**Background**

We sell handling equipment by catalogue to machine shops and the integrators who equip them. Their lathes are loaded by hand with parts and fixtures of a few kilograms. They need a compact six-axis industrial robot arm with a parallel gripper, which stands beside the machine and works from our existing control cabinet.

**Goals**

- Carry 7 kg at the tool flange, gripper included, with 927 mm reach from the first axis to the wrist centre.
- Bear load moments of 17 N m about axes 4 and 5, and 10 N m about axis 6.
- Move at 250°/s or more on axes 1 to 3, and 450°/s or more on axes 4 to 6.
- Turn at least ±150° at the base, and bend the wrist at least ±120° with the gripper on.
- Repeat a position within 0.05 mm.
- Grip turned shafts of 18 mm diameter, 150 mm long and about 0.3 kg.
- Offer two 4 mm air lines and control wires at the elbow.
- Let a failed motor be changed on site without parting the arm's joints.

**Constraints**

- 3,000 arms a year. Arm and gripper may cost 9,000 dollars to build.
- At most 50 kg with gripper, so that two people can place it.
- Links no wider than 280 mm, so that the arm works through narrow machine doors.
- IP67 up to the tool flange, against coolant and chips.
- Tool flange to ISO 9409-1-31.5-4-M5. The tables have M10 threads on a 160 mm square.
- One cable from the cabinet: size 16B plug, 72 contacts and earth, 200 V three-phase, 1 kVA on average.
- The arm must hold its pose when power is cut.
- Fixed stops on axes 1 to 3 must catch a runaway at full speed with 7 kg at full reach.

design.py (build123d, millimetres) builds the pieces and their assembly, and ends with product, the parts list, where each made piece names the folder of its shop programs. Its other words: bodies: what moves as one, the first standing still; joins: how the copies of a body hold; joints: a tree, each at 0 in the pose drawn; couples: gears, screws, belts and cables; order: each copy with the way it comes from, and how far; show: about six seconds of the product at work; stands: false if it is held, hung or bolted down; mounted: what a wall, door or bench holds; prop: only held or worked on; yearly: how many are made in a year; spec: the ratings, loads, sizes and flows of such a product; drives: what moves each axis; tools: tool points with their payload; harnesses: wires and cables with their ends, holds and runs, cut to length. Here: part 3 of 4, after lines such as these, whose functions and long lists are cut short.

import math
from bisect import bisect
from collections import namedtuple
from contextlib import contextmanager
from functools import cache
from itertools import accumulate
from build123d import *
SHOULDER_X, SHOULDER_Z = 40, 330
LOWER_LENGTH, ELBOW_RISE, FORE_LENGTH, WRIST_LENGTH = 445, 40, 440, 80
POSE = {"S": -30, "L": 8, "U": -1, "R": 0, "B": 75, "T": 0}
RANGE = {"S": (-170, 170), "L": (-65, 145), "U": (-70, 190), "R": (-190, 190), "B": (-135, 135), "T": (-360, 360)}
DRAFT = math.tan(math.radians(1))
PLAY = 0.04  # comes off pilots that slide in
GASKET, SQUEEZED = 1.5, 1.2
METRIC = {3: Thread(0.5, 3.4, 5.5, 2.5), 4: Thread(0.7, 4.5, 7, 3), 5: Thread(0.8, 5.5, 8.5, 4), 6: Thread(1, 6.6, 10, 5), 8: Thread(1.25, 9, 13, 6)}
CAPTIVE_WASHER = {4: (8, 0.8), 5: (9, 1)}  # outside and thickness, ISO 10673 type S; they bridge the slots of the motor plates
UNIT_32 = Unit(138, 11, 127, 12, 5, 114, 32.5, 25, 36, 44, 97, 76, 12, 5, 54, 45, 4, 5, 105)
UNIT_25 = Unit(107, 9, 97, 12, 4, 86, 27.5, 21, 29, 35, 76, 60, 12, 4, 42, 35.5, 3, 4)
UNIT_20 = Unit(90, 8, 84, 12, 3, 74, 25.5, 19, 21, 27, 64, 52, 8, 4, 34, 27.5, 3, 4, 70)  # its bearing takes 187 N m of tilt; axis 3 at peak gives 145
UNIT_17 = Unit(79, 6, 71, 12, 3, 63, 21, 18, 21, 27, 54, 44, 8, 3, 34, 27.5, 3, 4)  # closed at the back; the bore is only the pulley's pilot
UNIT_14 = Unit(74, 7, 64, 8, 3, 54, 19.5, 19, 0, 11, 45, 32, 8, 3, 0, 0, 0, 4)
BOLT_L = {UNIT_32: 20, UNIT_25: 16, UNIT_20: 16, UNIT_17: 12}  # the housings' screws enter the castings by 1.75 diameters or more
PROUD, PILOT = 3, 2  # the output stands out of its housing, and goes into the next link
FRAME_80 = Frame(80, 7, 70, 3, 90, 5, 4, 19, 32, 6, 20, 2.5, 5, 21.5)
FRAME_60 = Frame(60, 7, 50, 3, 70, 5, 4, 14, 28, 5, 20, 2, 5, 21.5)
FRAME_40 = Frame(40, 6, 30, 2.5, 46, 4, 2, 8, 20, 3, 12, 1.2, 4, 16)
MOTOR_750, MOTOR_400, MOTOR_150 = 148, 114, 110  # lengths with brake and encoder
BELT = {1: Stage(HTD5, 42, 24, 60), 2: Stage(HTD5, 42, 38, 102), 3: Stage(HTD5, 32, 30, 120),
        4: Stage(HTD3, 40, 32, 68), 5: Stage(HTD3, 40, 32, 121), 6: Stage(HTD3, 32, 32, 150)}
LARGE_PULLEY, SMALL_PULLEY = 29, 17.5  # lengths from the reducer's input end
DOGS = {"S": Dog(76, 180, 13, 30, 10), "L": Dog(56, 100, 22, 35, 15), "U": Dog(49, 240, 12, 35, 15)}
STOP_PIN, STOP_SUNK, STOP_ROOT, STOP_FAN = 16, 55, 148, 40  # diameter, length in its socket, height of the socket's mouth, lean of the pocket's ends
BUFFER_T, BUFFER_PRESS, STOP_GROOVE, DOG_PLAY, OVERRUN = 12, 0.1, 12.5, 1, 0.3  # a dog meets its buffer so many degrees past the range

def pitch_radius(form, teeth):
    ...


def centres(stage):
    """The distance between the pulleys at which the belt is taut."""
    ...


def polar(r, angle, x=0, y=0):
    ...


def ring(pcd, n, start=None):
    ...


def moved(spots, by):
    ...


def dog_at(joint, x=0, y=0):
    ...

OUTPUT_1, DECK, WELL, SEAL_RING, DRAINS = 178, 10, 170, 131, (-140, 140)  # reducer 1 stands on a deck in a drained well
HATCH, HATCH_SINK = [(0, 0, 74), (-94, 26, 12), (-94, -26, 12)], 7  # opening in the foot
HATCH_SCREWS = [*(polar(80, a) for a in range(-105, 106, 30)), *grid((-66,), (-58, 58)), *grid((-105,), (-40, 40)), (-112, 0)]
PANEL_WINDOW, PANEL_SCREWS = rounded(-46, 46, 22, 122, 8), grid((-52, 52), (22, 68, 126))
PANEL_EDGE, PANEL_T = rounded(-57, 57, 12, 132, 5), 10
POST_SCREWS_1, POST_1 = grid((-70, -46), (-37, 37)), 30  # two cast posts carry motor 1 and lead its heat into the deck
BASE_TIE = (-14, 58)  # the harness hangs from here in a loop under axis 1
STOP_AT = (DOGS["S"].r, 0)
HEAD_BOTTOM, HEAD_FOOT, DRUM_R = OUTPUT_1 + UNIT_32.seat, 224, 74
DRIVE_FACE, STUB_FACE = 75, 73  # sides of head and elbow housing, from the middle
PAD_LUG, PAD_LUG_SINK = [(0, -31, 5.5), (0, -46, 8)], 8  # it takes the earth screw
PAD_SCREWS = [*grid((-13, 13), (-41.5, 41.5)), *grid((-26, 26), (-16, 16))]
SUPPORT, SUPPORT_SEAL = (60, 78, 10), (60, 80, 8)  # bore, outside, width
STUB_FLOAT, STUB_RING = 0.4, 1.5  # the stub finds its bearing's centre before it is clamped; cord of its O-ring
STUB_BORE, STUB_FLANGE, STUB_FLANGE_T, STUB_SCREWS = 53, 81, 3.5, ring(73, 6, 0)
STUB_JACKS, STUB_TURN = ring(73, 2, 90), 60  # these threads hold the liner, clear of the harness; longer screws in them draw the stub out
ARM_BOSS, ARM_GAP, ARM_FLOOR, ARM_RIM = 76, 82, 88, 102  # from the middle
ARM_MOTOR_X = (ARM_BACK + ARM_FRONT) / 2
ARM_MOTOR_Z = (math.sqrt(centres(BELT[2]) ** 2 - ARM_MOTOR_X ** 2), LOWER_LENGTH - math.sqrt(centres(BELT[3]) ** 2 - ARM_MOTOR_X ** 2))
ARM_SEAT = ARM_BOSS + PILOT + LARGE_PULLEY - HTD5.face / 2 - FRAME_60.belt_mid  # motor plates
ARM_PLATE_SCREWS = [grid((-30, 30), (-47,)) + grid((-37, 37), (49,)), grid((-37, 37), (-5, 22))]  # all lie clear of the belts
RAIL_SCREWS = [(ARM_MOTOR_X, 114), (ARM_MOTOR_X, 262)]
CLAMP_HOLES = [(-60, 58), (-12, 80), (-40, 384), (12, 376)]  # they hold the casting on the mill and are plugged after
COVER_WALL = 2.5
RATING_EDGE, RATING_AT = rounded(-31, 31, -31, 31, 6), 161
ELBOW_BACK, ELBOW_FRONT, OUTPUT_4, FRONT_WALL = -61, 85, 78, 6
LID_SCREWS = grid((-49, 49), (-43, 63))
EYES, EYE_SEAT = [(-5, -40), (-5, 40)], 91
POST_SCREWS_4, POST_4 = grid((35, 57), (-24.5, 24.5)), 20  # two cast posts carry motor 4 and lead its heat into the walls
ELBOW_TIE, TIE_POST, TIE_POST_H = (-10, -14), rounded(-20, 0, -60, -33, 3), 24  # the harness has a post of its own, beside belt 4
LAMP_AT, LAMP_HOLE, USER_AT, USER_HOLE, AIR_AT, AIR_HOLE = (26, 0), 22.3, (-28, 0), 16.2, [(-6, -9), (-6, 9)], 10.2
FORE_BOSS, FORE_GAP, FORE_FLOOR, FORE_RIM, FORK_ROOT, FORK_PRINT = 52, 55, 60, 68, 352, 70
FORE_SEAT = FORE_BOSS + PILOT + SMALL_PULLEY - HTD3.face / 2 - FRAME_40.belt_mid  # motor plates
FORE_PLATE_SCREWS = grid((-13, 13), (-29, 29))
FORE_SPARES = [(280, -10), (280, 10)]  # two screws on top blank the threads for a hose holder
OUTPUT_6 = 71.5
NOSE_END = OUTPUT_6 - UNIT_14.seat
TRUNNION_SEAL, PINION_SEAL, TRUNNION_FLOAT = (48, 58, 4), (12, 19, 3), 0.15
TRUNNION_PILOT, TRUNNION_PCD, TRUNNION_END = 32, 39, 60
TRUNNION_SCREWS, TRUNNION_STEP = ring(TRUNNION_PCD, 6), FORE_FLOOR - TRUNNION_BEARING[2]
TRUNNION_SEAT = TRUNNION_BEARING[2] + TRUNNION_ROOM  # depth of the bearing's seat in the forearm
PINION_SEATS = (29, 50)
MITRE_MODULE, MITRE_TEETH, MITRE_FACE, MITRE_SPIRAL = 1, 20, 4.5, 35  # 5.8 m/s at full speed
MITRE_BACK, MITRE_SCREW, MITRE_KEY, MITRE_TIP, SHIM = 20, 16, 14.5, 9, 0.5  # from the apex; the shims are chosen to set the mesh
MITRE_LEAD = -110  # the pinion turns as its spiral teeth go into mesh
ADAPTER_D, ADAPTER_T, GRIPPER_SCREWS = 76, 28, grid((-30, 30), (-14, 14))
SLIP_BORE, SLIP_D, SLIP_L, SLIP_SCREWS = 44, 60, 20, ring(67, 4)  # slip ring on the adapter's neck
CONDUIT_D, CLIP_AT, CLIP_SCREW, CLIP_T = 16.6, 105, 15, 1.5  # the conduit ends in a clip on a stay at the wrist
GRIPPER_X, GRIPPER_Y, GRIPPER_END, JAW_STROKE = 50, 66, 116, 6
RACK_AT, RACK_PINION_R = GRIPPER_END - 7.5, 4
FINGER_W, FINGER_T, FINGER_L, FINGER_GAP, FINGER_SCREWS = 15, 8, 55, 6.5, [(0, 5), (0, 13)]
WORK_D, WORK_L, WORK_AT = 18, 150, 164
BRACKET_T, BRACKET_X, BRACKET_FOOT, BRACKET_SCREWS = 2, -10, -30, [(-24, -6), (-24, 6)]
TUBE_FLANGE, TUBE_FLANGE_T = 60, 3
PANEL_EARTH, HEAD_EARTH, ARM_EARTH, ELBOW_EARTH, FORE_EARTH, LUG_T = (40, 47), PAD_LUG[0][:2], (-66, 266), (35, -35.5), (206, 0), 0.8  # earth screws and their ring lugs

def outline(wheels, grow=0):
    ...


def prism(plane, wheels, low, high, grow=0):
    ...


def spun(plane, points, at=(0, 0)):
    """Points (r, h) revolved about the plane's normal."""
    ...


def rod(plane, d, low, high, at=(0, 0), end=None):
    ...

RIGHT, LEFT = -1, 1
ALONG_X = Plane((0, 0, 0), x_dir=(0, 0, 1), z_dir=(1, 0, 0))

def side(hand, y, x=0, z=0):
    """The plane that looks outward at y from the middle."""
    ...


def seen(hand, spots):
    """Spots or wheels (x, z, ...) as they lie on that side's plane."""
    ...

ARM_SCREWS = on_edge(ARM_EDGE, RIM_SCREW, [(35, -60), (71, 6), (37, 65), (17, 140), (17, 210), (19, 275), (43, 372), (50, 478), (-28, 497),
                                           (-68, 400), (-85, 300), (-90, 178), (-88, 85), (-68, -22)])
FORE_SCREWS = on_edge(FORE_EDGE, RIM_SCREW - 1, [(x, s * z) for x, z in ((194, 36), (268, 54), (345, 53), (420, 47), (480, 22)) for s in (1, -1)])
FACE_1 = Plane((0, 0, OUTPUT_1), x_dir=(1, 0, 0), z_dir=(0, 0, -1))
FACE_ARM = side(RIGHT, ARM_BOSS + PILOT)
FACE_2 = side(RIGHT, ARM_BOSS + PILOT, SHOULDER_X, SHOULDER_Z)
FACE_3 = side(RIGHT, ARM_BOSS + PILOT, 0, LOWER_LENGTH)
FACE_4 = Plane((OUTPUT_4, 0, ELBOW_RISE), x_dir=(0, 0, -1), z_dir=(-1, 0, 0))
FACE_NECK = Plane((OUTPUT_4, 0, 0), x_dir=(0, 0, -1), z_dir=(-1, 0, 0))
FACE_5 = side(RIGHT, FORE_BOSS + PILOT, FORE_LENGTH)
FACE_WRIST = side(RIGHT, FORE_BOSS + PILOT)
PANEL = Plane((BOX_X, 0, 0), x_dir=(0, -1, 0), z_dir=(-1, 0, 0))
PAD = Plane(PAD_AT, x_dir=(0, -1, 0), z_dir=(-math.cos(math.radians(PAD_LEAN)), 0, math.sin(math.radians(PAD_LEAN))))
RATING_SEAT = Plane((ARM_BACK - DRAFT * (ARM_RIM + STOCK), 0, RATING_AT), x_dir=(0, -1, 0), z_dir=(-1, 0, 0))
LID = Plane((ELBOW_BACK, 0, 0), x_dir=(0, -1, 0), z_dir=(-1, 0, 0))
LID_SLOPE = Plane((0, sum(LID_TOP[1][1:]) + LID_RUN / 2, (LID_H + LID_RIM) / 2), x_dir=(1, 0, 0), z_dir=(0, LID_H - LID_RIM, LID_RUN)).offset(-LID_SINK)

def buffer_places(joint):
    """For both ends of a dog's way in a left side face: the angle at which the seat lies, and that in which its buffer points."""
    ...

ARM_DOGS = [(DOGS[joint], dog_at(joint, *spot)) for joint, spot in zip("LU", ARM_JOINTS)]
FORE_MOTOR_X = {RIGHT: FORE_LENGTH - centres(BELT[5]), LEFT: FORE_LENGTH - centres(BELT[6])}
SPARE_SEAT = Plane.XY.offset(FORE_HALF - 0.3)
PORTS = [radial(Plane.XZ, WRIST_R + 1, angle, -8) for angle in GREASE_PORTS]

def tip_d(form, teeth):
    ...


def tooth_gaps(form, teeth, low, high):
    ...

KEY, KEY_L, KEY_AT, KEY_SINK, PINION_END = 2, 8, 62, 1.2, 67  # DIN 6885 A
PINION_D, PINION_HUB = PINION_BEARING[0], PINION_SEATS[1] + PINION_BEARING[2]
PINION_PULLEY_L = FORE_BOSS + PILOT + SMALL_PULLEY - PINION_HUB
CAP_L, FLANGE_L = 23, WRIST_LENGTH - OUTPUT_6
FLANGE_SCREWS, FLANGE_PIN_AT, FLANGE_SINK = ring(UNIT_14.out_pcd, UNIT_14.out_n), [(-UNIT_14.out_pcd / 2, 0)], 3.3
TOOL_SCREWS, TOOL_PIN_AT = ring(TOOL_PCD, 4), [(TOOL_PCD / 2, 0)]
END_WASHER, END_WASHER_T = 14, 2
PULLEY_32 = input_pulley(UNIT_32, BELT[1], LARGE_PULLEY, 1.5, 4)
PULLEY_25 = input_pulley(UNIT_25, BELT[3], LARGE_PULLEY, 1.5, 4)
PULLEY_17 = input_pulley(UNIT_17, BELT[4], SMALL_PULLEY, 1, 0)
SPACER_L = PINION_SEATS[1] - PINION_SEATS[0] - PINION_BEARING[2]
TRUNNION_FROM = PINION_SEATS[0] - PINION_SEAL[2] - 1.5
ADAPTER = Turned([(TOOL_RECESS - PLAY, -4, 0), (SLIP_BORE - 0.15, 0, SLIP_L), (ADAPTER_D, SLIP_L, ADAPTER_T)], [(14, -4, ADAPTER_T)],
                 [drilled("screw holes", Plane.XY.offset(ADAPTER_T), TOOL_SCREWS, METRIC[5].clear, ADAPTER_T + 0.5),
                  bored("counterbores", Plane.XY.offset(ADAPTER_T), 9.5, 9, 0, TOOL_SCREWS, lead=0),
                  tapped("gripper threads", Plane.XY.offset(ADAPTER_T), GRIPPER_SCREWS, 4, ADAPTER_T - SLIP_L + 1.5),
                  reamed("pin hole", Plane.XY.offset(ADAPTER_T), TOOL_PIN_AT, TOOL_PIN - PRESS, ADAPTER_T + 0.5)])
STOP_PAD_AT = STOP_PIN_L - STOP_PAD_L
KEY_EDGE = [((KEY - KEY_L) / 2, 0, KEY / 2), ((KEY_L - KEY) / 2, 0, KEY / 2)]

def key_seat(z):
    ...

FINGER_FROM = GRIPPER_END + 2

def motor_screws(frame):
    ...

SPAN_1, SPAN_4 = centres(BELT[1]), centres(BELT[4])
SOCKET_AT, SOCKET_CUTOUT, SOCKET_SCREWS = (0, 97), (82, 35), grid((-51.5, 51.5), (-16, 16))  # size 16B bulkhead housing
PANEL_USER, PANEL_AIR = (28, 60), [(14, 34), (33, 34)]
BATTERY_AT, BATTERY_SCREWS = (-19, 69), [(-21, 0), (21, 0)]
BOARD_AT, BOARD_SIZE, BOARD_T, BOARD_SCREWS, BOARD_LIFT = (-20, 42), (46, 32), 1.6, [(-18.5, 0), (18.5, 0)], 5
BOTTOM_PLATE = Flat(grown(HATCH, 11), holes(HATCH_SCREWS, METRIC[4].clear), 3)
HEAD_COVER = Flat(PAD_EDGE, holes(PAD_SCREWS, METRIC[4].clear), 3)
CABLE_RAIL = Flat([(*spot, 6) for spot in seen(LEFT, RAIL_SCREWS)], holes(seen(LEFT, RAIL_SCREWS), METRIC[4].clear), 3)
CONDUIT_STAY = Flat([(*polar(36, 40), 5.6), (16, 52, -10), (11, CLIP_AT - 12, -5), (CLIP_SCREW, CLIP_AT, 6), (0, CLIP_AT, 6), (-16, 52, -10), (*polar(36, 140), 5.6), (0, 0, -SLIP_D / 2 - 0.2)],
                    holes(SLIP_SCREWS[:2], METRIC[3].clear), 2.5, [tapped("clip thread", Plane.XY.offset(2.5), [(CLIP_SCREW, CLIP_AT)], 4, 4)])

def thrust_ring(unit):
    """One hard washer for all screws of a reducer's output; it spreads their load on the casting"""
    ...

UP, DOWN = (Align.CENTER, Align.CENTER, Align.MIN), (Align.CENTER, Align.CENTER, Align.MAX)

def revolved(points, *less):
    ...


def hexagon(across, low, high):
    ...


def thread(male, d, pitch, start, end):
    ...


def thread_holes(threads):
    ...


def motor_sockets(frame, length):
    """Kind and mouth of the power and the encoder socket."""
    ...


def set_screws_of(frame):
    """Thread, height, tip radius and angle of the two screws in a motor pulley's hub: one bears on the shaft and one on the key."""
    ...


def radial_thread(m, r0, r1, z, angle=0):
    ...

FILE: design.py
def pulley_thread(frame):
    return [hole for m, z, tip, angle in set_screws_of(frame) for hole in radial_thread(m, tip - 1, frame.shaft + 1, z, angle)]


def make_motor_pulley(frame, stage):
    bore, hub, tip = frame.shaft / 2, frame.shaft + 1, tip_d(stage.form, stage.driver) / 2 + 0.1
    low, high = frame.belt_mid - stage.form.face / 2, frame.belt_mid + stage.form.face / 2
    rim, start = tip + 0.6 * stage.form.pitch, frame.plate + 0.8
    keyway = Solid.make_box(frame.key, bore + frame.key_proud + 0.2, 40, Plane((-frame.key / 2, 0, 0)))
    return revolved([(bore, start), (hub, start), (hub, low - 0.8), (rim, low - 0.8), (rim, low), (tip, low), (tip, high), (rim, high), (rim, high + 0.8), (bore, high + 0.8)],
                    tooth_gaps(stage.form, stage.driver, low, high), keyway, *thread_holes(pulley_thread(frame)))


def belt_line(stage):
    """Pitch radii, the lean of the runs and their length."""
    r1, r2 = pitch_radius(stage.form, stage.driven), pitch_radius(stage.form, stage.driver)
    lean = math.asin((r1 - r2) / centres(stage))
    return r1, r2, lean, centres(stage) * math.cos(lean)

def belt_phases(stage):
    """The angles at which a groove of the driven and of the driving pulley takes a tooth."""
    r1, r2, lean, run = belt_line(stage)
    return [90 + math.degrees(turn - lean) for turn in (stage.form.pitch / 2 / r1, (run - stage.form.pitch / 2) / r2)]


def make_belt(stage):
    """The driven pulley stands at the origin, the motor's on the x axis."""
    form, span, (r1, r2, lean, run) = stage.form, centres(stage), belt_line(stage)

    def point(s, h):
        angle = math.pi / 2 - lean
        for x, r, x_next, r_next, wrap in ((0, r1, span, r2, math.pi - 2 * lean), (span, r2, 0, r1, math.tau)):
            if s < run:
                return (x + (r + h) * math.cos(angle) + s * math.sin(angle), (r + h) * math.sin(angle) - s * math.cos(angle))
            if (s := s - run) < r_next * wrap:
                return polar(r_next + h, math.degrees(angle - s / r_next), x_next)
            s, angle = s - r_next * wrap, angle - wrap

    half = [(0.25 * form.groove, -form.land - 0.87 * form.depth), (0.5 * form.groove, 0.01 - form.land)]
    teeth = [point((k + 0.5) * form.pitch + u, h) for k in range(stage.teeth) for u, h in [(-u, h) for u, h in half[::-1]] + half]
    with BuildPart() as belt:
        extrude(Pos(0, 0, -form.width / 2) * Face(outline([(0, 0, r1), (span, 0, r2)], form.back), [Wire.make_polygon(teeth)]), amount=form.width, dir=(0, 0, 1))
    return belt.part


MITRE_THREAD = radial_thread(3, 4.5, 8, MITRE_SCREW)


def make_mitre_gear(hand):
    """Apex at the origin, hub toward +z. The teeth are those of the back cone's spur gear, drawn along a spiral to the apex."""
    cone, m = MITRE_MODULE * MITRE_TEETH / math.sqrt(2), MITRE_MODULE
    small, pressure = 1 - MITRE_FACE / cone, math.radians(20)
    on_back = lambda h, scale_by=1: ((cone + h) / math.sqrt(2) * scale_by, (cone - h) / math.sqrt(2) * scale_by)
    involute = lambda a: math.tan(a) - a

    def gap(scale_by):
        flank, turn = [], -hand * math.degrees(math.sqrt(2) * math.tan(math.radians(MITRE_SPIRAL)) * math.log(scale_by))
        for h in (-1.25 * m, -0.8 * m, -0.4 * m, 0, 0.4 * m, 0.8 * m, 1.2 * m):
            a = math.acos(min(1, cone * math.cos(pressure) / (cone + h)))
            flank.append((h, math.degrees(((math.pi * m / 4 + 0.04) / cone + involute(a) - involute(pressure)) * math.sqrt(2))))
        return Wire.make_polygon([(*polar(on_back(h, scale_by)[0], a + turn), on_back(h, scale_by)[1]) for h, a in flank + [(h, -a) for h, a in flank[::-1]]])

    bore, tooth_gap = PINION_D / 2, Solid.make_loft([gap(small - 0.05 + k * (1.1 - small) / 4) for k in range(5)])
    keyway = Solid.make_box(bore + 1, KEY, MITRE_BACK + 1, Plane((0, -KEY / 2, 0)))
    return revolved([(bore, on_back(-2 * m, small)[1]), on_back(-2 * m, small), on_back(m, small), on_back(m), on_back(-2.5 * m), (8, on_back(-2.5 * m)[1]), (8, MITRE_BACK), (bore, MITRE_BACK)],
                    *(Rot(0, 0, 360 * k / MITRE_TEETH) * tooth_gap for k in range(MITRE_TEETH)), keyway, *thread_holes(MITRE_THREAD))


def make_inner_ring(d, outside, width):
    land = d / 2 + 0.16 * (outside - d)
    return revolved([(d / 2, 0), (land, 0), (land, width), (d / 2, width)])


def make_outer_ring(d, outside, width):
    lip, land = d / 2 + 0.16 * (outside - d) + 0.05, outside / 2 - 0.14 * (outside - d)
    return revolved([(lip, 0.3), (land, 0.3), (land, 0), (outside / 2, 0), (outside / 2, width), (land, width), (land, width - 0.3), (lip, width - 0.3)])


def make_shaft_seal(d, outside, width):
    r, rim, t = d / 2, outside / 2, width / 5
    return revolved([(r + t, 0), (rim, 0), (rim, width), (rim - t, width), (rim - t, t), (r + 2 * t, t), (r + 2 * t, 4 * t), (r, 4 * t), (r, 3 * t)])


def make_stub_ring():
    with BuildPart() as o_ring:
        Torus((SUPPORT[0] + STUB_RING) / 2, STUB_RING / 2)
    return o_ring.part


def make_cap_screw(m, length):
    with BuildPart() as screw:
        Cylinder(METRIC[m].head / 2, m, align=UP)
        Cylinder(m / 2, length, align=DOWN)
        add(hexagon(METRIC[m].key, 0.45 * m, m), mode=Mode.SUBTRACT)
    return screw.part


def make_washer_screw(m, length):
    d, t = CAPTIVE_WASHER[m]
    with BuildPart() as screw:
        Cylinder(d / 2, t, align=UP)
        with Locations((0, 0, t)):
            add(make_cap_screw(m, length))
    return screw.part


def washer_screw_entry(m, length, grams):
    return bought(f"socket head screw with captive plain washer ISO10644 M{m}x{length}, class 10.9, washer type S, 300 HV", "alloy steel", "blackened steel", grams,
                  [thread(True, m, METRIC[m].pitch, 0, CAPTIVE_WASHER[m][1] - length)])


def make_button_screw(length):
    return revolved([(0, -length), (2, -length), (2, 0), (3.8, 0), (3.8, 0.35), (3, 1.4), (1.8, 2.2), (0, 2.2)], hexagon(2.5, 0.8, 2.2))


def make_set_screw(m, length):
    return revolved([(0, -length), (m / 2 - 0.5, -length), (m / 2, 0.5 - length), (m / 2, 0), (0, 0)], hexagon(m / 2, -length / 3, 0))


def make_dowel(d, length):
    return revolved([(0, 0), (d / 2 - 0.4, 0), (d / 2, 0.4), (d / 2, length - 0.4), (d / 2 - 0.4, length), (0, length)])


def pull_thread(d, length):
    return [thread(False, *{4: (2.5, 0.45), 5: (3, 0.5)}[d], length, length - 6)]


def make_pull_dowel(d, length):
    return make_dowel(d, length) - thread_holes(pull_thread(d, length))


def make_grease_plug():
    return revolved([(0, -8), (3.5, -8), (4, -7.5), (4, 0), (0, 0)], hexagon(4, -4, 0))


def make_key():
    with BuildPart() as key:
        add(prism(Plane.XY, KEY_EDGE, 0, KEY))
    return key.part


def make_washer(bore, d, t):
    return revolved([(bore / 2, 0), (d / 2, 0), (d / 2, t), (bore / 2, t)])


def make_standoff(m, length, across, stud):
    with BuildPart() as post:
        add(hexagon(across, 0, length))
        Cylinder(m / 2, stud, align=DOWN)
        with Locations((0, 0, length)):
            Cylinder(m / 2, min(10, length - 1), align=DOWN, mode=Mode.SUBTRACT)
    return post.part


def standoff_entry(m, length, across, stud):
    return bought(f"male-female hexagon standoff M{m} x {length} + {stud}, {across} across flats, steel", "steel", "zinc steel", round(across ** 2 * length / 160),
                  [thread(True, m, METRIC[m].pitch, 0, -stud), thread(False, m, METRIC[m].pitch, length, length - min(10, length - 1))])


def make_eye_bolt():
    with BuildPart() as bolt:
        Cone(10, 7, 6, align=UP)
        Cylinder(4, 13, align=DOWN)
        with Locations((0, 0, 18)):
            Torus(14, 3.8, rotation=(90, 0, 0))
    return bolt.part


def make_main_socket():
    with BuildPart() as socket:
        with BuildSketch():
            RectangleRounded(113, 43, 4)
            with Locations(*SOCKET_SCREWS):
                Circle(METRIC[4].clear / 2, mode=Mode.SUBTRACT)
        extrude(amount=5)  # flange with its gasket
        with BuildSketch():
            RectangleRounded(93, 43, 5)
        extrude(amount=28)
        with BuildSketch(Plane.XY.offset(14)):
            RectangleRounded(86, 36, 3)
        extrude(amount=14, mode=Mode.SUBTRACT)
        with BuildSketch():
            RectangleRounded(SOCKET_CUTOUT[0] - 1, SOCKET_CUTOUT[1] - 1, 2)
        extrude(amount=-12)
        with Locations((0, 0, 14)):  # insert
            Box(70, 32, 9, align=UP)
        with Locations((0, 0, 18)):  # pins for the hood's lever
            Cylinder(2.5, 100, rotation=(0, 90, 0))
    return socket.part


def make_user_socket():
    return revolved([(0, -10), (8, -10), (8, 0), (10, 0), (10, 4), (7.5, 4), (7.5, 13), (6, 13), (6, 5), (4, 5), (4, 12), (0, 12)])


PLUG_TAIL = Plane((0, 30, 26), x_dir=(1, 0, 0), z_dir=(0, 1, 0))


def make_user_plug():
    with BuildPart() as plug:
        add(revolved([(4.1, 6), (6, 6), (6, 13), (7.5, 13), (7.5, 19), (6.5, 19), (6.5, 31), (5, 32.5), (0, 32.5), (0, 12.2), (4.1, 12.2)]))
        add(rod(PLUG_TAIL, 11, -30, 0, end=8))
    return plug.part


def make_lamp():
    with BuildPart() as lamp:
        Cylinder(14.5, 16, align=UP)
        fillet(lamp.edges().sort_by(Axis.Z)[-1], 6)
        Cylinder(17, 3, align=UP)
        Cylinder(11, 14, align=DOWN)
    return lamp.part


def make_air_union():
    return revolved([(2.05, -14), (5, -14), (5, 0), (6.5, 0), (6.5, 4), (4.5, 4), (4.5, 9), (2.05, 9)])


def make_panel_nut(d, across):
    with BuildPart() as nut:
        add(hexagon(across, 0, 3))
        Cylinder(d / 2, 8, mode=Mode.SUBTRACT)
    return nut.part


def make_rating_plate():
    with BuildPart() as plate:
        with BuildSketch(Plane.XZ):  # it follows the casting's draft
            Polygon(*((x, h - DRAFT * abs(x)) for h, xs in ((0, (-40, 0, 40)), (0.5, (40, 0, -40))) for x in xs), align=None)
        extrude(amount=40, both=True)
        add(prism(Plane.XY, RATING_EDGE, -1, 1), mode=Mode.INTERSECT)
    return plate.part


def make_battery():
    with BuildPart() as pack:
        with BuildSketch():
            SlotOverall(50, 8)
            with Locations(*BATTERY_SCREWS):
                Circle(METRIC[3].clear / 2, mode=Mode.SUBTRACT)
        extrude(amount=3)
        Box(32, 16, 17, align=UP)
        fillet(pack.edges().filter_by(Axis.X).group_by(Axis.Z)[-1], 7)
    return pack.part


def make_conduit_bush():
    half = [(10.2, 1), (11.4, 3.5), (11.4, 5), (CONDUIT_D / 2, 5)]
    return revolved([*((r, -z) for r, z in half[::-1]), *half])


def make_conduit_clip():
    r = CONDUIT_D / 2 + CLIP_T
    with BuildPart() as clip:
        with BuildSketch(Plane.XZ):
            Rectangle(CLIP_SCREW + 5, 2 * CLIP_T, align=Align.MIN)
            with Locations((0, r)):
                Circle(r)
                Circle(CONDUIT_D / 2, mode=Mode.SUBTRACT)
        extrude(amount=6, both=True)
        with Locations((CLIP_SCREW, 0)):
            Hole(METRIC[4].clear / 2)
    return clip.part


GRIPPER_SOCKET = Plane((0, -GRIPPER_Y / 2 - 7, 73), x_dir=(1, 0, 0), z_dir=(0, -1, -2))
SLIP_SOCKET = Plane((0, 45, 7.3), x_dir=(1, 0, 0), z_dir=(0, 1, 0))
SLIP_THREAD = radial_thread(3, SLIP_BORE / 2 - 1, SLIP_BORE / 2 + 3, SLIP_L - 3.5)
CAP_FACE = NOSE_END + 0.5 + CAP_L - WRIST_LENGTH


def make_slip_ring_stator():
    with BuildPart() as stator:
        add(rod(Plane.XY, SLIP_D, CAP_FACE, SLIP_L - 7))
        add(rod(Plane.XY, SLIP_D + 14, CAP_FACE, CAP_FACE + 3))
        add(rod(SLIP_SOCKET, 10.6, -18, 0))
        add([rod(Plane.XY, METRIC[3].clear, CAP_FACE, 0, spot) for spot in SLIP_SCREWS], mode=Mode.SUBTRACT)
        add(rod(Plane.XY, SLIP_BORE + 6.2, CAP_FACE, SLIP_L), mode=Mode.SUBTRACT)
    return stator.part


def make_slip_ring_rotor():
    return revolved([(SLIP_BORE / 2, -2), (SLIP_BORE / 2 + 3, -2), (SLIP_BORE / 2 + 3, SLIP_L), (SLIP_BORE / 2 + 0.5, SLIP_L), (SLIP_BORE / 2, SLIP_L - 0.5)],
                    *thread_holes(SLIP_THREAD))


def jaw_guide(play):
    return [(s * (x + play), GRIPPER_END + z) for s in (1, -1) for x, z in ((7.5, 1), (7.5, play - 5), (11, play - 5), (11, -10 - play))[::s]]


def make_gripper_body():
    with BuildPart() as body:
        with BuildSketch(Plane.XY.offset(ADAPTER_T)):
            RectangleRounded(GRIPPER_X, GRIPPER_Y, 8)
        extrude(amount=GRIPPER_END - ADAPTER_T)
        chamfer(body.edges().group_by(Axis.Z)[-1], 3)
        with BuildSketch(Plane.XY.offset(GRIPPER_END - 28)):  # joint between drive and guide
            Circle(ADAPTER_D)
            RectangleRounded(GRIPPER_X - 1.6, GRIPPER_Y - 1.6, 7.2, mode=Mode.SUBTRACT)
        extrude(amount=1.5, mode=Mode.SUBTRACT)
        with BuildSketch(Plane.XY.offset(ADAPTER_T)):
            Circle(ADAPTER_D / 2 + 1)
            with Locations(*GRIPPER_SCREWS):
                Circle(METRIC[4].clear / 2, mode=Mode.SUBTRACT)
        extrude(amount=8)
        add(rod(Plane.XY, 14 - PLAY, ADAPTER_T - 2, ADAPTER_T))
        add(rod(GRIPPER_SOCKET, 12, -20, 0))
        with BuildSketch(Plane.XZ):
            Polygon(*jaw_guide(0.05), align=None)
        extrude(amount=FINGER_GAP + FINGER_T + 8 + JAW_STROKE, both=True, mode=Mode.SUBTRACT)
        add(spun(Plane.XY, pinion_outline(0.05)), mode=Mode.SUBTRACT)
    return body.part


def make_gripper_jaw():
    with BuildPart() as jaw:
        with BuildSketch(Plane.XZ.offset(-FINGER_GAP - FINGER_T)):
            Polygon(*jaw_guide(0)[::-1], align=None)
            with Locations((0, GRIPPER_END + 10)):
                Rectangle(FINGER_W, 20)
            with Locations(*moved(FINGER_SCREWS, (0, FINGER_FROM))):
                Circle(METRIC[3].clear / 2, mode=Mode.SUBTRACT)
        extrude(amount=-8)
        with Locations((RACK_PINION_R + 3.05, 1, RACK_AT)):  # rack
            Box(6, 2 * (FINGER_GAP + FINGER_T), 4)
    return jaw.part


def pinion_outline(play):
    r, neck = RACK_PINION_R + play, 2.5 + play
    return [(x, RACK_AT + z) for x, z in ((0, -14 - play), (r, -14 - play), (r, play - 11), (neck, play - 11), (neck, -2.5 - play), (r, -2.5 - play), (r, 2), (0, 2))]


def make_gripper_pinion():
    return revolved(pinion_outline(0))


# ---------------------------------------------------------------- where each copy goes, in the order of assembly

ON_BASE, ON_HEAD = Rot(0, 0, -POSE["S"]), Location()
ON_ARM = Pos(SHOULDER_X, 0, SHOULDER_Z) * Rot(0, POSE["L"], 0)
ON_ELBOW = ON_ARM * Pos(0, 0, LOWER_LENGTH) * Rot(0, -POSE["U"], 0)
ON_FORE = ON_ELBOW * Pos(0, 0, ELBOW_RISE) * Rot(POSE["R"], 0, 0)
ON_WRIST = ON_FORE * Pos(FORE_LENGTH, 0, 0) * Rot(0, POSE["B"], 0)
ON_TOOL = ON_WRIST * ALONG_X.offset(WRIST_LENGTH).location * Rot(0, 0, POSE["T"])
FLIP = Rot(180, 0, 0)

PLACES, BODIES, JOINS, JOINTS, COUPLES, MOTORS, EARTHS, STEPS = {}, {"base": []}, [], [], [], {}, {}, [[]]


def at(place, *point):
    return [round(v, 4) for v in (place * Pos(*point or (0, 0, 0))).position]


def toward(place, *way):
    return [round(v, 6) for v in ((place * Pos(*way or (0, 0, 1))).position - place.position).normalized()]


def name_copy(piece, body, place):
    PLACES.setdefault(piece, []).append(place)
    BODIES.setdefault(body, []).append(name := f"{piece}-{len(PLACES[piece])}")
    return name


def step(names, place, travel):
    """The copies come along the place's z: from above, or from below if travel is negative."""
    STEPS[-1].append({"put": names, "from": toward(place, 0, 0, travel), "travel": abs(travel)} if STEPS[-1] else {"put": names})


def step_along(names, place, path):
    STEPS[-1].append({"put": names, "path": [[v * math.hypot(*move) for v in toward(place, *move)] for move in path]})


def put(piece, body, place, travel=30, spots=((0, 0),), press=None):
    names = [name_copy(piece, body, place * Pos(*spot)) for spot in spots]
    step(names, place, travel)
    JOINS.extend([name, press, "press"] for name in names if press)
    return names[0]


def screws(m, length, body, place, height, spots):
    """Socket screws of class 12.9, set with thread locker."""
    return put(f"Screw M{m}x{length}", body, place * Pos(0, 0, height), length + 2, spots)


def slot_screws(m, length, body, place, height, spots):
    """Socket screws with a hard captive washer, set with thread locker; they clamp a motor plate in its slots."""
    return put(f"Washer screw M{m}x{length}", body, place * Pos(0, 0, height), length + 2, spots)


def earth_screw(body, place, angle):
    """The screw waits in its thread; the lug is put under it with the harness, and points along the angle"""
    EARTHS[body] = (screws(4, 6, body, place, LUG_T, [(0, 0)]), place * Rot(0, 0, angle))


@contextmanager
def built_aside(name, place=None, travel=0, path=None):
    STEPS.append([])
    yield
    group = {"group": name, "steps": STEPS.pop()}
    STEPS[-1].append(group)
    if path:
        step_along([f"@{name}"], place, path)
    else:
        step([f"@{name}"], place, travel)


def hinge(name, on, moves, place, *axis):
    limits = {"range": [end - POSE[name] for end in RANGE[name]]} if name in RANGE else {}
    JOINTS.append({"name": name, "type": "hinge", "on": on, "moves": moves, "at": at(place), "axis": toward(place, *axis), **limits})


def bearing(name, place, travel, outer_body, inner_body, seat):
    rings = [name_copy(f"{name} outer ring", outer_body, place), name_copy(f"{name} inner ring", inner_body, place)]
    step(rings, place, travel)
    JOINS.append([rings[0], seat, "glue"])


# An axis: its reducer and ratio, the bodies and places of housing and output, and where the motor lies as seen from the output face
Drive = namedtuple("Drive", "joint unit ratio inner housing outer output bearing_deg")
aim = lambda z: math.degrees(math.atan2(z, ARM_MOTOR_X))
AXES = {1: Drive("S", UNIT_32, 50, "head", FACE_1.location, "base", ON_BASE * FACE_1.location, 180),
        2: Drive("L", UNIT_32, 100, "head", FACE_2.location, "lower arm", ON_ARM * FACE_ARM.location, aim(ARM_MOTOR_Z[0])),
        3: Drive("U", UNIT_25, 80, "elbow", ON_ELBOW * FACE_ARM.location, "lower arm", ON_ARM * FACE_3.location, aim(ARM_MOTOR_Z[1] - LOWER_LENGTH)),
        4: Drive("R", UNIT_20, 50, "forearm", ON_FORE * FACE_NECK.location, "elbow", ON_ELBOW * FACE_4.location, 0),
        5: Drive("B", UNIT_17, 50, "wrist", ON_WRIST * FACE_WRIST.location, "forearm", ON_FORE * FACE_5.location, 180)}


def input_place(k):
    return AXES[k].output * Rot(0, 0, AXES[k].bearing_deg + belt_phases(BELT[k])[0])


def fit_reducer(k):
    axis, unit = AXES[k], AXES[k].unit
    step([name_copy(f"Reducer {k} housing", axis.inner, axis.housing), name_copy(f"Reducer {k} output", axis.outer, axis.output),
          name_copy(f"Reducer {k} input", f"input {k}", input_place(k))], axis.housing, 70)
    screws(unit.m, BOLT_L[unit], axis.inner, axis.housing, unit.flange - unit.seat, ring(unit.pcd, unit.n))


def bolt_output(k, link, wall, size, length, way=((0, 0, 20),)):
    axis, unit = AXES[k], AXES[k].unit
    put(f"Pull dowel {unit.pin}x{wall + 6}", axis.outer, axis.output * Pos(unit.out_pcd / 2, 0, -6), 20, press=link)
    step_along([name_copy(f"Thrust ring {size}", axis.outer, axis.output * Pos(0, 0, wall))], axis.output, way)
    screws(unit.out_m, length, axis.outer, axis.output, wall + thrust_ring(unit).t, ring(unit.out_pcd, unit.out_n))


def fit_pulley(k, piece, sizes, length, sense):
    axis, place = AXES[k], input_place(k)
    pulley = put(piece, f"input {k}", place, 40)
    screws(axis.unit.hub_m, length, f"input {k}", place, sizes.inside[0][2], ring(axis.unit.hub_pcd, 6))
    hinge(f"input {k}", axis.outer, f"input {k}", axis.output)
    COUPLES.append({"follows": f"input {k}", "drive": axis.joint, "ratio": sense * (axis.ratio + 1), "between": [f"Reducer {k} input-1", f"Reducer {k} {'output' if k == 2 else 'housing'}-1"], "unit": True})
    return pulley


def fit_motor(k, body, size, frame, place, plate, pulley, belt_plane):
    """Builds a motor with its plate and pulley; belt_plane lies on the driven pulley with x toward the motor."""
    spin = Plane(place.position, x_dir=toward(belt_plane * Rot(0, 0, belt_phases(BELT[k])[1]), 1, 0, 0), z_dir=toward(place)).location
    parts = [name_copy(f"Motor {size} W case", body, place), name_copy(f"Motor {size} W rotor", f"rotor {k}", spin)]
    step(parts, place, 30)
    put(plate, body, place, 35)
    screws(frame.m, frame.flange + frame.plate, body, place * FLIP, frame.flange, [(x, -y) for x, y in motor_screws(frame)])
    MOTORS[k] = (parts, place, put(pulley, f"rotor {k}", spin))
    for m, z, tip, angle in set_screws_of(frame):
        put(f"Set screw M{m}x6", f"rotor {k}", spin * Rot(0, 0, angle) * Pos(tip + 6, 0, z) * Rot(0, 90, 0), 12)
    hinge(f"rotor {k}", body, f"rotor {k}", Location(place.position, belt_plane.orientation))


def fit_belt(k, body, belt_plane, pulley, driven=None):
    # An endless belt is hung on the motor's pulley, slid onto the unflanged one and tightened by the plate before its screws are torqued
    STEPS[-1].append({"put": [belt := name_copy(f"Belt {k}", body, belt_plane)], "in_place": "threaded"})
    COUPLES.append({"follows": f"rotor {k}", "drive": driven or f"input {k}", "between": [MOTORS[k][2], pulley], "belt": belt})


def belt_plane(k, length):
    return AXES[k].output * Pos(0, 0, length - BELT[k].form.face / 2) * Rot(0, 0, AXES[k].bearing_deg)


def fit_liner(k, piece, bracket):
    """The cable tube and its bracket go on a reducer's back before the reducer goes in."""
    axis, unit = AXES[k], AXES[k].unit
    back = axis.housing * Pos(0, 0, -unit.seat - unit.depth) * FLIP
    with built_aside(f"reducer {k}", axis.housing, 130):
        step([name_copy(f"Reducer {k} housing", axis.inner, axis.housing), name_copy(f"Reducer {k} output", axis.outer, axis.output),
              name_copy(f"Reducer {k} input", f"input {k}", input_place(k))], axis.housing, 70)
        put(piece, axis.inner, back, 100)
        put(bracket, axis.inner, back * Pos(0, 0, TUBE_FLANGE_T))
        screws(3, 10, axis.inner, back, TUBE_FLANGE_T + BRACKET_T, BRACKET_SCREWS)
    screws(unit.m, BOLT_L[unit], axis.inner, axis.housing, unit.flange - unit.seat, ring(unit.pcd, unit.n))


def fit_support(body, link, face):
    bearing("Support bearing", face * Pos(0, 0, -SUPPORT_SEAL[2] - SUPPORT[2]), 25, body, "lower arm", link)
    put("Support seal", body, face * FLIP, -12, press=link)


def fit_stub(z, inner_ring):
    """Its screws draw the stub into the bearing with about 600 N."""
    place = ON_ARM * side(LEFT, ARM_FLOOR, 0, z).location * Rot(0, 0, STUB_TURN)
    put("Stub O-ring", "lower arm", place * Pos(0, 0, -0.4 * STUB_RING))
    put("Hollow stub", "lower arm", place, 50, press=inner_ring)
    screws(4, 10, "lower arm", place, STUB_FLANGE_T, STUB_SCREWS)
    put("Stub liner", "lower arm", place * Pos(0, 0, STUB_FLANGE_T), 55)
    put("Button screw M4x6", "lower arm", place * Pos(0, 0, STUB_FLANGE_T + TUBE_FLANGE_T), 10, STUB_JACKS)


def fit_buffers(joint, piece, body, link, face):
    for seat, heading in buffer_places(joint):
        put(piece, body, face * Pos(*polar(DOGS[joint].r, seat), -STOP_GROOVE) * Rot(0, 0, heading), 20, press=link)


def fit_bracket(piece, body, place, length=6):
    put(piece, body, place)
    screws(3, length, body, place, BRACKET_T, BRACKET_SCREWS)


def fit_through(piece, body, face, wall, spots):
    put(piece, body, face, 20, spots)
    put(f"{piece} nut", body, face * Pos(0, 0, -wall - 3), -14, spots)


def lay_gasket(piece, body, face, turned_over=False):
    squeeze = (GASKET - SQUEEZED) / 2
    put(piece, body, face * (Pos(0, 0, GASKET - squeeze) * FLIP if turned_over else Pos(0, 0, -squeeze)), -20 if turned_over else 20)
    return face * Pos(0, 0, SQUEEZED)


def assemble_main_axes():
    hinge("S", "base", "head", Pos(0, 0, OUTPUT_1))
    hinge("L", "head", "lower arm", ON_ARM, 0, 1, 0)
    hinge("U", "lower arm", "elbow", ON_ELBOW, 0, -1, 0)
    base = put("Base", "base", ON_BASE)
    put("Base seal", "base", Pos(0, 0, OUTPUT_1 + PILOT), press=base)
    pin = put("Base stop pin", "base", socket := ON_BASE * Pos(*STOP_AT, STOP_ROOT - STOP_SUNK), 120)
    JOINS.extend([other, pin, "glue"] for other in (base, put("Stop pad", "base", socket * Pos(0, 0, STOP_PAD_AT), 14)))
    with built_aside("head", ON_HEAD, 80):
        head = put("Turning head", "head", ON_HEAD)
        fit_liner(1, "Base cable tube", "Head bracket")
        JOINS.append([head, put("Head dog", "head", Pos(*dog_at("S"), HEAD_BOTTOM + DOGS["S"].sunk) * FLIP, 45), "glue"])
        fit_reducer(2)
        earth_screw("head", PAD.location * Pos(*HEAD_EARTH, -PAD_LUG_SINK), 90)
        fit_support("head", head, left := side(LEFT, STUB_FACE, SHOULDER_X, SHOULDER_Z).location)
        fit_buffers("L", "Shoulder buffer", "head", head, left)
    bolt_output(1, base, DECK, 32, 20)
    pulley = fit_pulley(1, "Large pulley", PULLEY_32, 30, -1)
    under_deck = AXES[1].output * Pos(0, 0, DECK)
    motor = ON_BASE * Pos(-SPAN_1, 0, OUTPUT_1 - DECK - POST_1 - FRAME_60.plate)
    with built_aside("motor 1", motor, -170):
        fit_motor(1, "base", 400, FRAME_60, motor, "Base motor plate", "Motor pulley 24", belt_plane(1, LARGE_PULLEY))
        fit_bracket("Cable bracket", "base", motor * Pos(SPAN_1, 0) * Pos(*BASE_TIE) * Rot(0, 0, 90) * FLIP)
    slot_screws(5, 16, "base", under_deck, POST_1 + FRAME_60.plate, POST_SCREWS_1)
    fit_belt(1, "base", belt_plane(1, LARGE_PULLEY), pulley)

    with built_aside("lower arm", ON_HEAD, path=[(0, -PILOT - 0.4, 0), (0, 0, 180)]):
        arm = put("Lower arm", "lower arm", ON_ARM)
        for hand in (RIGHT, LEFT):
            put("Set screw M6x6", "lower arm", ON_ARM * side(hand, ARM_FLOOR).location, 12, seen(hand, CLAMP_HOLES))
    bolt_output(2, arm, 10, 32, 20)
    fit_stub(0, "Support bearing inner ring-1")
    with built_aside("elbow", ON_ARM, path=[(0, PILOT + 0.4, 0), (0, 0, 160)]):
        elbow = put("Elbow housing", "elbow", ON_ELBOW)
        fit_reducer(3)
        fit_support("elbow", elbow, left := ON_ELBOW * side(LEFT, STUB_FACE).location)
        fit_buffers("U", "Elbow buffer", "elbow", elbow, left)
    bolt_output(3, arm, 10, 25, 20)
    fit_stub(LOWER_LENGTH, "Support bearing inner ring-2")
    for piece, (dog, spot) in zip(("Shoulder dog", "Elbow dog"), ARM_DOGS):
        JOINS.append([arm, put(piece, "lower arm", ON_ARM * side(LEFT, ARM_BOSS - dog.out, *spot).location, 55), "glue"])
    for k, size, frame, plate, piece, sizes in ((2, 750, FRAME_80, "Shoulder motor plate", "Large pulley", PULLEY_32), (3, 400, FRAME_60, "Arm motor plate", "Elbow pulley", PULLEY_25)):
        pulley, seat = fit_pulley(k, piece, sizes, 30, 1), ON_ARM * side(RIGHT, ARM_SEAT, ARM_MOTOR_X, ARM_MOTOR_Z[k - 2]).location
        with built_aside(f"motor {k}", seat, 200):
            fit_motor(k, "lower arm", size, frame, seat * Rot(0, 0, 90), plate, f"Motor pulley {BELT[k].driver}", belt_plane(k, LARGE_PULLEY))
        slot_screws(4, 12, "lower arm", seat, frame.plate, ARM_PLATE_SCREWS[k - 2])
        fit_belt(k, "lower arm", belt_plane(k, LARGE_PULLEY), pulley)
    put("Cable rail", "lower arm", floor := ON_ARM * side(LEFT, ARM_FLOOR).location)
    screws(4, 8, "lower arm", floor, CABLE_RAIL.t, seen(LEFT, RAIL_SCREWS))
    earth_screw("lower arm", floor * Pos(*seen(LEFT, [ARM_EARTH])[0]), -90)


def fit_key(body, shaft, z, way):
    step_along([name_copy("Key", body, shaft * key_seat(z).location)], shaft, [(2, 0, 0), (0, 0, 15 * way)])


def fit_mitre_gear(piece, body, place):
    put("Mesh shim", body, place * Pos(0, 0, MITRE_BACK), -20)
    fit_key(body, place, MITRE_KEY, -1)
    gear = put(piece, body, place, -20)
    put("Set screw M3x3", body, place * Pos(PINION_D / 2 - KEY_SINK + KEY + 3, 0, MITRE_SCREW) * Rot(0, 90, 0), 12)
    return gear

def assemble_wrist_axes():
    hinge("R", "elbow", "forearm", ON_FORE * Pos(OUTPUT_4, 0, 0), 1, 0, 0)
    hinge("B", "forearm", "wrist", ON_WRIST, 0, 1, 0)
    hinge("T", "wrist", "flange", ON_TOOL)
    put("Forearm seal", "elbow", AXES[4].output * FLIP * Pos(0, 0, PILOT), 12, press="Elbow housing-1")
    with built_aside("forearm", AXES[4].housing, -50):
        forearm = put("Forearm", "forearm", ON_FORE)
        fit_liner(4, "Forearm cable tube", "Cable bracket")
    bolt_output(4, "Elbow housing-1", FRONT_WALL, 20, 16, [(0, 0, POST_4 + 4), (20, -6, 0), (0, 0, 130)])
    pulley, wall = fit_pulley(4, "Wrist pulley", PULLEY_17, 25, -1), AXES[4].output * Pos(0, 0, FRONT_WALL)
    earth_screw("elbow", wall * Pos(*ELBOW_EARTH, POST_4), 180)
    plate = wall * Pos(0, 0, POST_4 + FRAME_40.plate)
    with built_aside("motor 4", plate, 170):  # it goes straight in, and comes out, with plate, pulley and belt on it
        fit_motor(4, "elbow", 150, FRAME_40, plate * Pos(SPAN_4, 0, 0) * FLIP * Rot(0, 0, 90), "Elbow motor plate", "Motor pulley 32", belt_plane(4, SMALL_PULLEY))
        fit_belt(4, "elbow", belt_plane(4, SMALL_PULLEY), pulley)
    slot_screws(4, 12, "elbow", plate, 0, POST_SCREWS_4)
    fit_bracket("Cable bracket", "elbow", wall * Pos(*ELBOW_TIE, TIE_POST_H) * Rot(0, 0, 90), 8)

    nose, face_6, output = ON_WRIST * ALONG_X.location, ON_WRIST * ALONG_X.offset(OUTPUT_6).location, ON_TOOL * Pos(0, 0, -FLANGE_L)
    with built_aside("wrist", ON_FORE, path=[(0, PILOT + 0.4, 0), (120, 0, 0)]):
        put("Wrist body", "wrist", ON_WRIST)
        fit_reducer(5)
        with built_aside("reducer 6", nose, 70):
            step([name_copy("Reducer 6 housing", "wrist", face_6), name_copy("Reducer 6 output", "flange", output * Rot(0, 0, 180)),
                  name_copy("Reducer 6 input", "input 6", face_6)], nose, 30)
            gear = fit_mitre_gear("Mitre gear", "input 6", nose)
        cap = put("Wrist cap", "wrist", cap_place := nose * Pos(0, 0, NOSE_END + 0.5))
        screws(3, 25, "wrist", cap_place, CAP_L - 5, ring(UNIT_14.pcd, UNIT_14.n))
        flange = put("Tool flange", "flange", output)
        put("Pull dowel 4x12", "flange", output * Pos(0, 0, -6), 20, FLANGE_PIN_AT, press=flange)
        screws(3, 12, "flange", output, FLANGE_L - FLANGE_SINK, FLANGE_SCREWS)
        put("Flange seal", "wrist", cap_place * Pos(0, 0, CAP_L) * FLIP, -12, press=cap)
    bolt_output(5, forearm, 6, 17, 12)
    left = ON_WRIST * side(LEFT, 0).location
    put("Trunnion seal", "forearm", left * Pos(0, 0, FORE_FLOOR - TRUNNION_SEAT - TRUNNION_SEAL[2]), 25, press=forearm)
    shaft_place = left * Rot(0, 0, 180 / MITRE_TEETH)
    with built_aside("trunnion", left, 70):
        trunnion = put("Trunnion", "wrist", left)
        # The bare trunnion stands on a ring anvil, and a flat ram presses the inner ring flush with its end; the outer ring later slides into the forearm with retaining compound
        bearing("Trunnion bearing", left * Pos(0, 0, TRUNNION_STEP), 20, "forearm", "wrist", forearm)
        bearing("Pinion bearing", left * Pos(0, 0, PINION_SEATS[0]), -10, "wrist", "pinion", trunnion)
        put("Pinion spacer", "pinion", left * Pos(0, 0, PINION_SEATS[1] - SPACER_L))
        bearing("Pinion bearing", left * Pos(0, 0, PINION_SEATS[1]), 15, "wrist", "pinion", trunnion)
        put("Pinion seal", "wrist", left * Pos(0, 0, TRUNNION_FROM + 0.5 + PINION_SEAL[2]) * FLIP, 10, press=trunnion)
        put("Pinion shaft", "pinion", shaft_place, -45)
        pinion = fit_mitre_gear("Mitre pinion", "pinion", shaft_place)
        fit_key("pinion", shaft_place, KEY_AT, 1)
        pinion_pulley = put("Pinion pulley", "pinion", shaft_place * Pos(0, 0, PINION_HUB))
        put("End washer", "pinion", end := left * Pos(0, 0, PINION_HUB + PINION_PULLEY_L - 4))
        screws(3, 8, "pinion", end, END_WASHER_T, [(0, 0)])
    STEPS[-1][-1].update(lead=MITRE_LEAD, at=at(left))
    JOINS.append([trunnion, "Trunnion bearing inner ring-1", "press"])
    screws(3, 20, "wrist", left, TRUNNION_END, TRUNNION_SCREWS)
    for port in PORTS:
        put("Grease plug", "wrist", ON_WRIST * port.offset(-0.4).location, 12)
    earth_screw("forearm", ON_FORE * side(LEFT, FORE_FLOOR, *FORE_EARTH).location, 20)
    hinge("input 6", "wrist", "input 6", face_6)
    hinge("pinion", "wrist", "pinion", left * Pos(0, 0, PINION_SEATS[0]))
    COUPLES.extend([{"follows": "input 6", "drive": "T", "ratio": 33, "between": ["Reducer 6 input-1", "Reducer 6 output-1"], "unit": True},
                    {"follows": "pinion", "drive": "input 6", "ratio": -1, "between": [pinion, gear]}])
    planes = {5: belt_plane(5, SMALL_PULLEY), 6: ON_FORE * side(LEFT, FORE_SEAT + FRAME_40.belt_mid, FORE_LENGTH).location * Rot(0, 0, 180)}
    for k, hand, pulley, driven in ((5, RIGHT, fit_pulley(5, "Wrist pulley", PULLEY_17, 25, -1), None), (6, LEFT, pinion_pulley, "pinion")):
        seat = ON_FORE * side(hand, FORE_SEAT, FORE_MOTOR_X[hand]).location
        with built_aside(f"motor {k}", seat, 130):
            fit_motor(k, "forearm", 150, FRAME_40, seat * Rot(0, 0, 90 + 90 * hand), "Wrist motor plate", "Motor pulley 32", planes[k])
        slot_screws(4, 12, "forearm", seat, FRAME_40.plate, FORE_PLATE_SCREWS)
        fit_belt(k, "forearm", planes[k], pulley, driven)


ON_PANEL = ON_BASE * PANEL.offset(SQUEEZED + PANEL_T).location
IN_EYE = ON_ELBOW * Pos(*EYES[1], EYE_SEAT + 18) * ALONG_X.location
ON_SLOPE = ON_ELBOW * LID.offset(SQUEEZED).location * LID_SLOPE.location
ON_STAY = ON_TOOL * Pos(0, 0, CAP_FACE + 3)
ON_CLIP = ON_STAY * Pos(0, CLIP_AT, CONDUIT_STAY.t)
ON_PLUG = ON_SLOPE * Pos(*USER_AT) * Rot(0, 0, 12)


def close_covers():
    plate = lay_gasket("Connector gasket", "base", ON_BASE * PANEL.location)
    with built_aside("connector plate", plate, 40):
        put("Connector plate", "base", plate)
        put("Main socket", "base", ON_PANEL * Pos(*SOCKET_AT))
        screws(4, 10, "base", ON_PANEL * Pos(*SOCKET_AT), 5, SOCKET_SCREWS)
        put("User socket", "base", ON_PANEL, 20, [PANEL_USER])
        put("Air union", "base", ON_PANEL, 20, PANEL_AIR)
        earth_screw("base", plate * Pos(*PANEL_EARTH) * FLIP, 180)
        put("Standoff M3", "base", board := plate * Pos(*BOARD_AT) * FLIP, 10, BOARD_SCREWS)
        put("Battery board", "base", board * Pos(0, 0, BOARD_LIFT))
        screws(3, 5, "base", board, BOARD_LIFT + BOARD_T, BOARD_SCREWS)
        put("Battery", "base", battery := plate * Pos(*BATTERY_AT) * FLIP)
        screws(3, 8, "base", battery, 3, BATTERY_SCREWS)
    screws(4, 16, "base", plate, PANEL_T, PANEL_SCREWS)
    put("Bottom plate", "base", plate := lay_gasket("Bottom gasket", "base", ON_BASE * Pos(0, 0, HATCH_SINK) * FLIP))
    put("Button screw M4x10", "base", plate * Pos(0, 0, BOTTOM_PLATE.t), 15, HATCH_SCREWS)
    put("Head cover", "head", plate := lay_gasket("Head gasket", "head", PAD.location))
    put("Button screw M4x10", "head", plate * Pos(0, 0, HEAD_COVER.t), 15, PAD_SCREWS)
    for hand, piece in ((RIGHT, "Belt cover"), (LEFT, "Cable cover")):
        put(piece, "lower arm", rim := lay_gasket("Arm gasket", "lower arm", ON_ARM * side(hand, ARM_RIM).location, hand == LEFT))
        screws(4, 12, "lower arm", rim, 4, seen(hand, ARM_SCREWS))
        put("Forearm cover", "forearm", rim := lay_gasket("Forearm gasket", "forearm", ON_FORE * side(hand, FORE_RIM).location))
        screws(3, 10, "forearm", rim, 3.2, FORE_SCREWS)
    put("Button screw M4x6", "forearm", ON_FORE * SPARE_SEAT.location, 10, FORE_SPARES)
    rim = lay_gasket("Elbow gasket", "elbow", ON_ELBOW * LID.location)
    with built_aside("elbow cover", rim, 40):
        put("Elbow cover", "elbow", rim)
        for piece, spots in (("Lamp", [LAMP_AT]), ("User socket", [USER_AT]), ("Air union", AIR_AT)):
            fit_through(piece, "elbow", ON_SLOPE, COVER_WALL, spots)
    screws(4, 12, "elbow", rim, 3.6, LID_SCREWS)
    JOINS.append([put("Rating plate", "lower arm", ON_ARM * RATING_SEAT.location), "Lower arm-1", "glue"])
    put("Eye bolt", "elbow", ON_ELBOW * Pos(0, 0, EYE_SEAT) * Rot(0, 0, 90), 20, [(y, -x) for x, y in EYES])


def mount_gripper():
    put("User plug", "elbow", ON_PLUG, 12)
    JOINS.append([put("Conduit bush", "elbow", IN_EYE, 14), "Eye bolt-2", "snap"])
    step([name_copy("Slip ring stator", "wrist", ON_TOOL), name_copy("Slip ring rotor", "flange", ON_TOOL)], ON_TOOL, 20)
    screws(3, 8, "wrist", ON_STAY, 0, SLIP_SCREWS[2:])
    step([name_copy("Conduit stay", "wrist", ON_STAY)], ON_TOOL * SLIP_SOCKET.location, 30)
    screws(3, 12, "wrist", ON_STAY, CONDUIT_STAY.t, SLIP_SCREWS[:2])
    put("Conduit clip", "wrist", ON_CLIP)
    screws(4, 6, "wrist", ON_CLIP, 2 * CLIP_T, [(CLIP_SCREW, 0)])
    adapter = put("Gripper adapter", "flange", ON_TOOL)
    put("Set screw M3x3", "flange", ON_TOOL * Pos(ADAPTER.outside[1][0] / 2 + 3, 0, SLIP_L - 3.5) * Rot(0, 90, 0), 20)
    put("Dowel 5x16", "flange", ON_TOOL * Pos(0, 0, -6), 38, TOOL_PIN_AT, press=adapter)
    screws(5, 25, "flange", ON_TOOL, ADAPTER_T - 9, TOOL_SCREWS)
    jaws = {"left jaw": ON_TOOL, "right jaw": ON_TOOL * Rot(0, 0, 180)}
    step([name_copy("Gripper body", "flange", ON_TOOL), name_copy("Gripper pinion", "jaw pinion", ON_TOOL),
          *(name_copy("Gripper jaw", body, place) for body, place in jaws.items())], ON_TOOL, 20)
    screws(4, 16, "flange", ON_TOOL, ADAPTER_T + 8, GRIPPER_SCREWS)
    # The jaws stand on the work; without it each would close 0.5 further
    for (body, place), name in zip(jaws.items(), ("grip", "other jaw")):
        put("Finger", body, place * Pos(0, FINGER_GAP, FINGER_FROM))
        screws(3, 16, body, place * side(LEFT, FINGER_GAP + FINGER_T, 0, FINGER_FROM).location, 8, seen(LEFT, FINGER_SCREWS))
        JOINTS.append({"name": name, "type": "slide", "on": "flange", "moves": body, "at": at(place, 0, 18, GRIPPER_END - 5), "axis": toward(place, 0, 1, 0), "range": [0, JAW_STROKE]})
    hinge("jaw pinion", "flange", "jaw pinion", ON_TOOL * Pos(0, 0, RACK_AT))
    COUPLES.extend([{"follows": "jaw pinion", "drive": "grip", "ratio": math.degrees(1 / RACK_PINION_R), "between": ["Gripper pinion-1", "Gripper jaw-1"], "unit": True},
                    {"follows": "other jaw", "drive": "jaw pinion", "ratio": math.radians(RACK_PINION_R), "between": ["Gripper jaw-2", "Gripper pinion-1"], "unit": True}])
    put("Workpiece", "flange", ON_TOOL * Pos(0, 0, WORK_AT) * Rot(0, 90, 0), 110)


assemble_main_axes()
assemble_wrist_axes()
close_covers()
mount_gripper()


# ---------------------------------------------------------------- wiring
# All rails are fused in the controller's cabinet and come through the main socket; its stop circuit cuts motor power and the brake outputs.
#   200 V, three phases and earth from one amplifier to each motor: 2.5, 4.8, 2.5, 1.6, 1.6, 1.6 A, up to three times that for a second
#   protective earth by a wire of its own to a screw in connector plate, head, lower arm, elbow housing and forearm, 0.04 ohm at most
#   24 V from one brake output to each brake, 0.3 A; 24 V from the servo-on contactor to the lamp, 20 mA
#   a twisted 5 V pair and a screened data pair, its screen on a pole at both ends, from each amplifier to its encoder, 0.1 A
#   3.6 V from the battery board to each encoder, 30 uA
#   17 user wires and two air lines from the connector plate to the elbow cover
#   24 V, 0.85 A and a data pair on user wires 1 to 4, then through the outer conduit and the slip ring to the gripper

def spot(place, point, way, key, **words):
    return {**words, "at": at(place, *point), key: toward(place, *way)}


def contacts(copy, by, place, depth, spots):
    pins = {str(k): at(place, x, y, -depth) for k, (x, y) in enumerate(spots, 1)}
    return spot(place, (*(sum(v) / len(v) for v in zip(*spots)), -depth), (0, 0, -1), "out", on=copy, by=by, pins=pins)


def run(start, length, end, *ways):
    """A free length between two ends or holds, led along points that are given link by link."""
    return [start, length, *(at(place, *point) for place, *points in ways for point in points), end]


def coil(place, *turns):
    """A way round the place's y axis, through points (radius, angle, y)."""
    return (place, *((x, y, z) for r, angle, y in turns for x, z in [polar(r, angle)]))


def sleeved(*words):
    return {"via": run(*words), "cover": "braid"}


# The user sockets come with short leads, which part from the harness at a plug pair behind their covers: copy, place, body, mouth of the pair
USER_LEADS = {"Base": ("User socket-1", ON_PANEL * Pos(*PANEL_USER), "base", ON_BASE * Plane((-116, 2, 62), x_dir=(0, 0, 1), z_dir=(0, 1, 0)).location),
              "Elbow": ("User socket-2", ON_SLOPE * Pos(*USER_AT), "elbow", ON_ELBOW * Plane((-12, 14, 76), x_dir=(0, 1, 0), z_dir=(1, 0, 0)).location)}


def user_wires(start, end):
    wires = [[f"USER{n}", f"{start}.{n}", f"{end}.{n}", "AWG28 PTFE flex 600 V violet", 0.85 if n in (1, 3) else 0.1] for n in (1, 3, *range(5, 18))]
    return wires, [{"kind": "2x0.08 twisted pair robot cable 600 V", "d": 1.6, "from": start, "to": end,
                    "cores": [["USER2", "2", "2", "blue", 0.02], ["USER4", "4", "4", "white", 0.02]]}]


def user_lead(name, length, after):
    socket, place, body, pair = USER_LEADS[name]
    ends = {"socket": contacts(socket, "lead", place, 10, [(0, 0), *ring(5.5, 6), *ring(11, 10)]),
            "plug": spot(pair, (0, 0, 0), (0, 0, -1), "out", by="DF11 18", row=toward(pair, 1, 0, 0), body=body, mates=f"Arm.user {body}", after=after)}
    wires, cables = user_wires("socket", "plug")
    return {"name": f"{name} user lead", "after": after, "ends": ends, "runs": [run("socket", length, "plug")], "wires": wires, "cables": cables}


# The wires of the forearm part from the harness at two plug pairs in the elbow, over which belt 4 is slipped: kind and mouth
WRIST_PAIRS = {name: (kind, ON_ELBOW * Plane((0, -16, z), x_dir=(0, 1, 0), z_dir=(1, 0, 0)).location)
               for name, kind, z in (("wrist power", "Micro-Fit 2x7", 70), ("wrist signal", "DF11 14", 54))}
# Frame, length, wire gauge and amps of each motor
MOTOR_LEADS = {1: (FRAME_60, MOTOR_400, 22, 2.5), 2: (FRAME_80, MOTOR_750, 18, 4.8), 3: (FRAME_60, MOTOR_400, 22, 2.5), **dict.fromkeys((4, 5, 6), (FRAME_40, MOTOR_150, 24, 1.6))}
EARTH_WIRE = "AWG18 PTFE flex 600 V green-yellow"


def wrist_plugs(way, other):
    return {name: spot(pair, (0, 0, 0), (0, 0, way), "out", by=kind, row=toward(pair, 1, 0, 0), body="elbow", mates=f"{other}.{name}") for name, (kind, pair) in WRIST_PAIRS.items()}


def earth_lugs(*links):
    return {f"{link} earth": spot(place, (0, 0, 0), (1, 0, 0), "out", on=screw, by="ring M4", row=toward(place)) for link, (screw, place) in EARTHS.items() if link in links}


def motor_plugs(*axes):
    return {f"{name} {k}": spot(place, mouth, (0, 1, 0), "out", on=case, by=plug, row=toward(place, 1, 0, 0), keyed="numbered sleeve and the branch's length")
            for k, ((case, _), place, _) in MOTORS.items() if k in axes for name, (plug, mouth) in zip(("motor", "encoder"), motor_sockets(*MOTOR_LEADS[k][:2]))}


def poles_of(k, where):
    """End and first pin of an axis' power wires and of its encoder's cores, then the two pins of its battery wires."""
    n = k - 5
    return {"base": (("power", 6 * k - 5), ("signal", 5 * k - 4), f"backup.{k}", f"backup.{k + 6}"),
            "elbow": (("wrist power", 6 * n + 1), ("wrist signal", 7 * n + 1), f"wrist signal.{7 * n + 6}", f"wrist signal.{7 * n + 7}"),
            "motor": ((f"motor {k}", 1), (f"encoder {k}", 1), f"encoder {k}.6", f"encoder {k}.7")}[where]
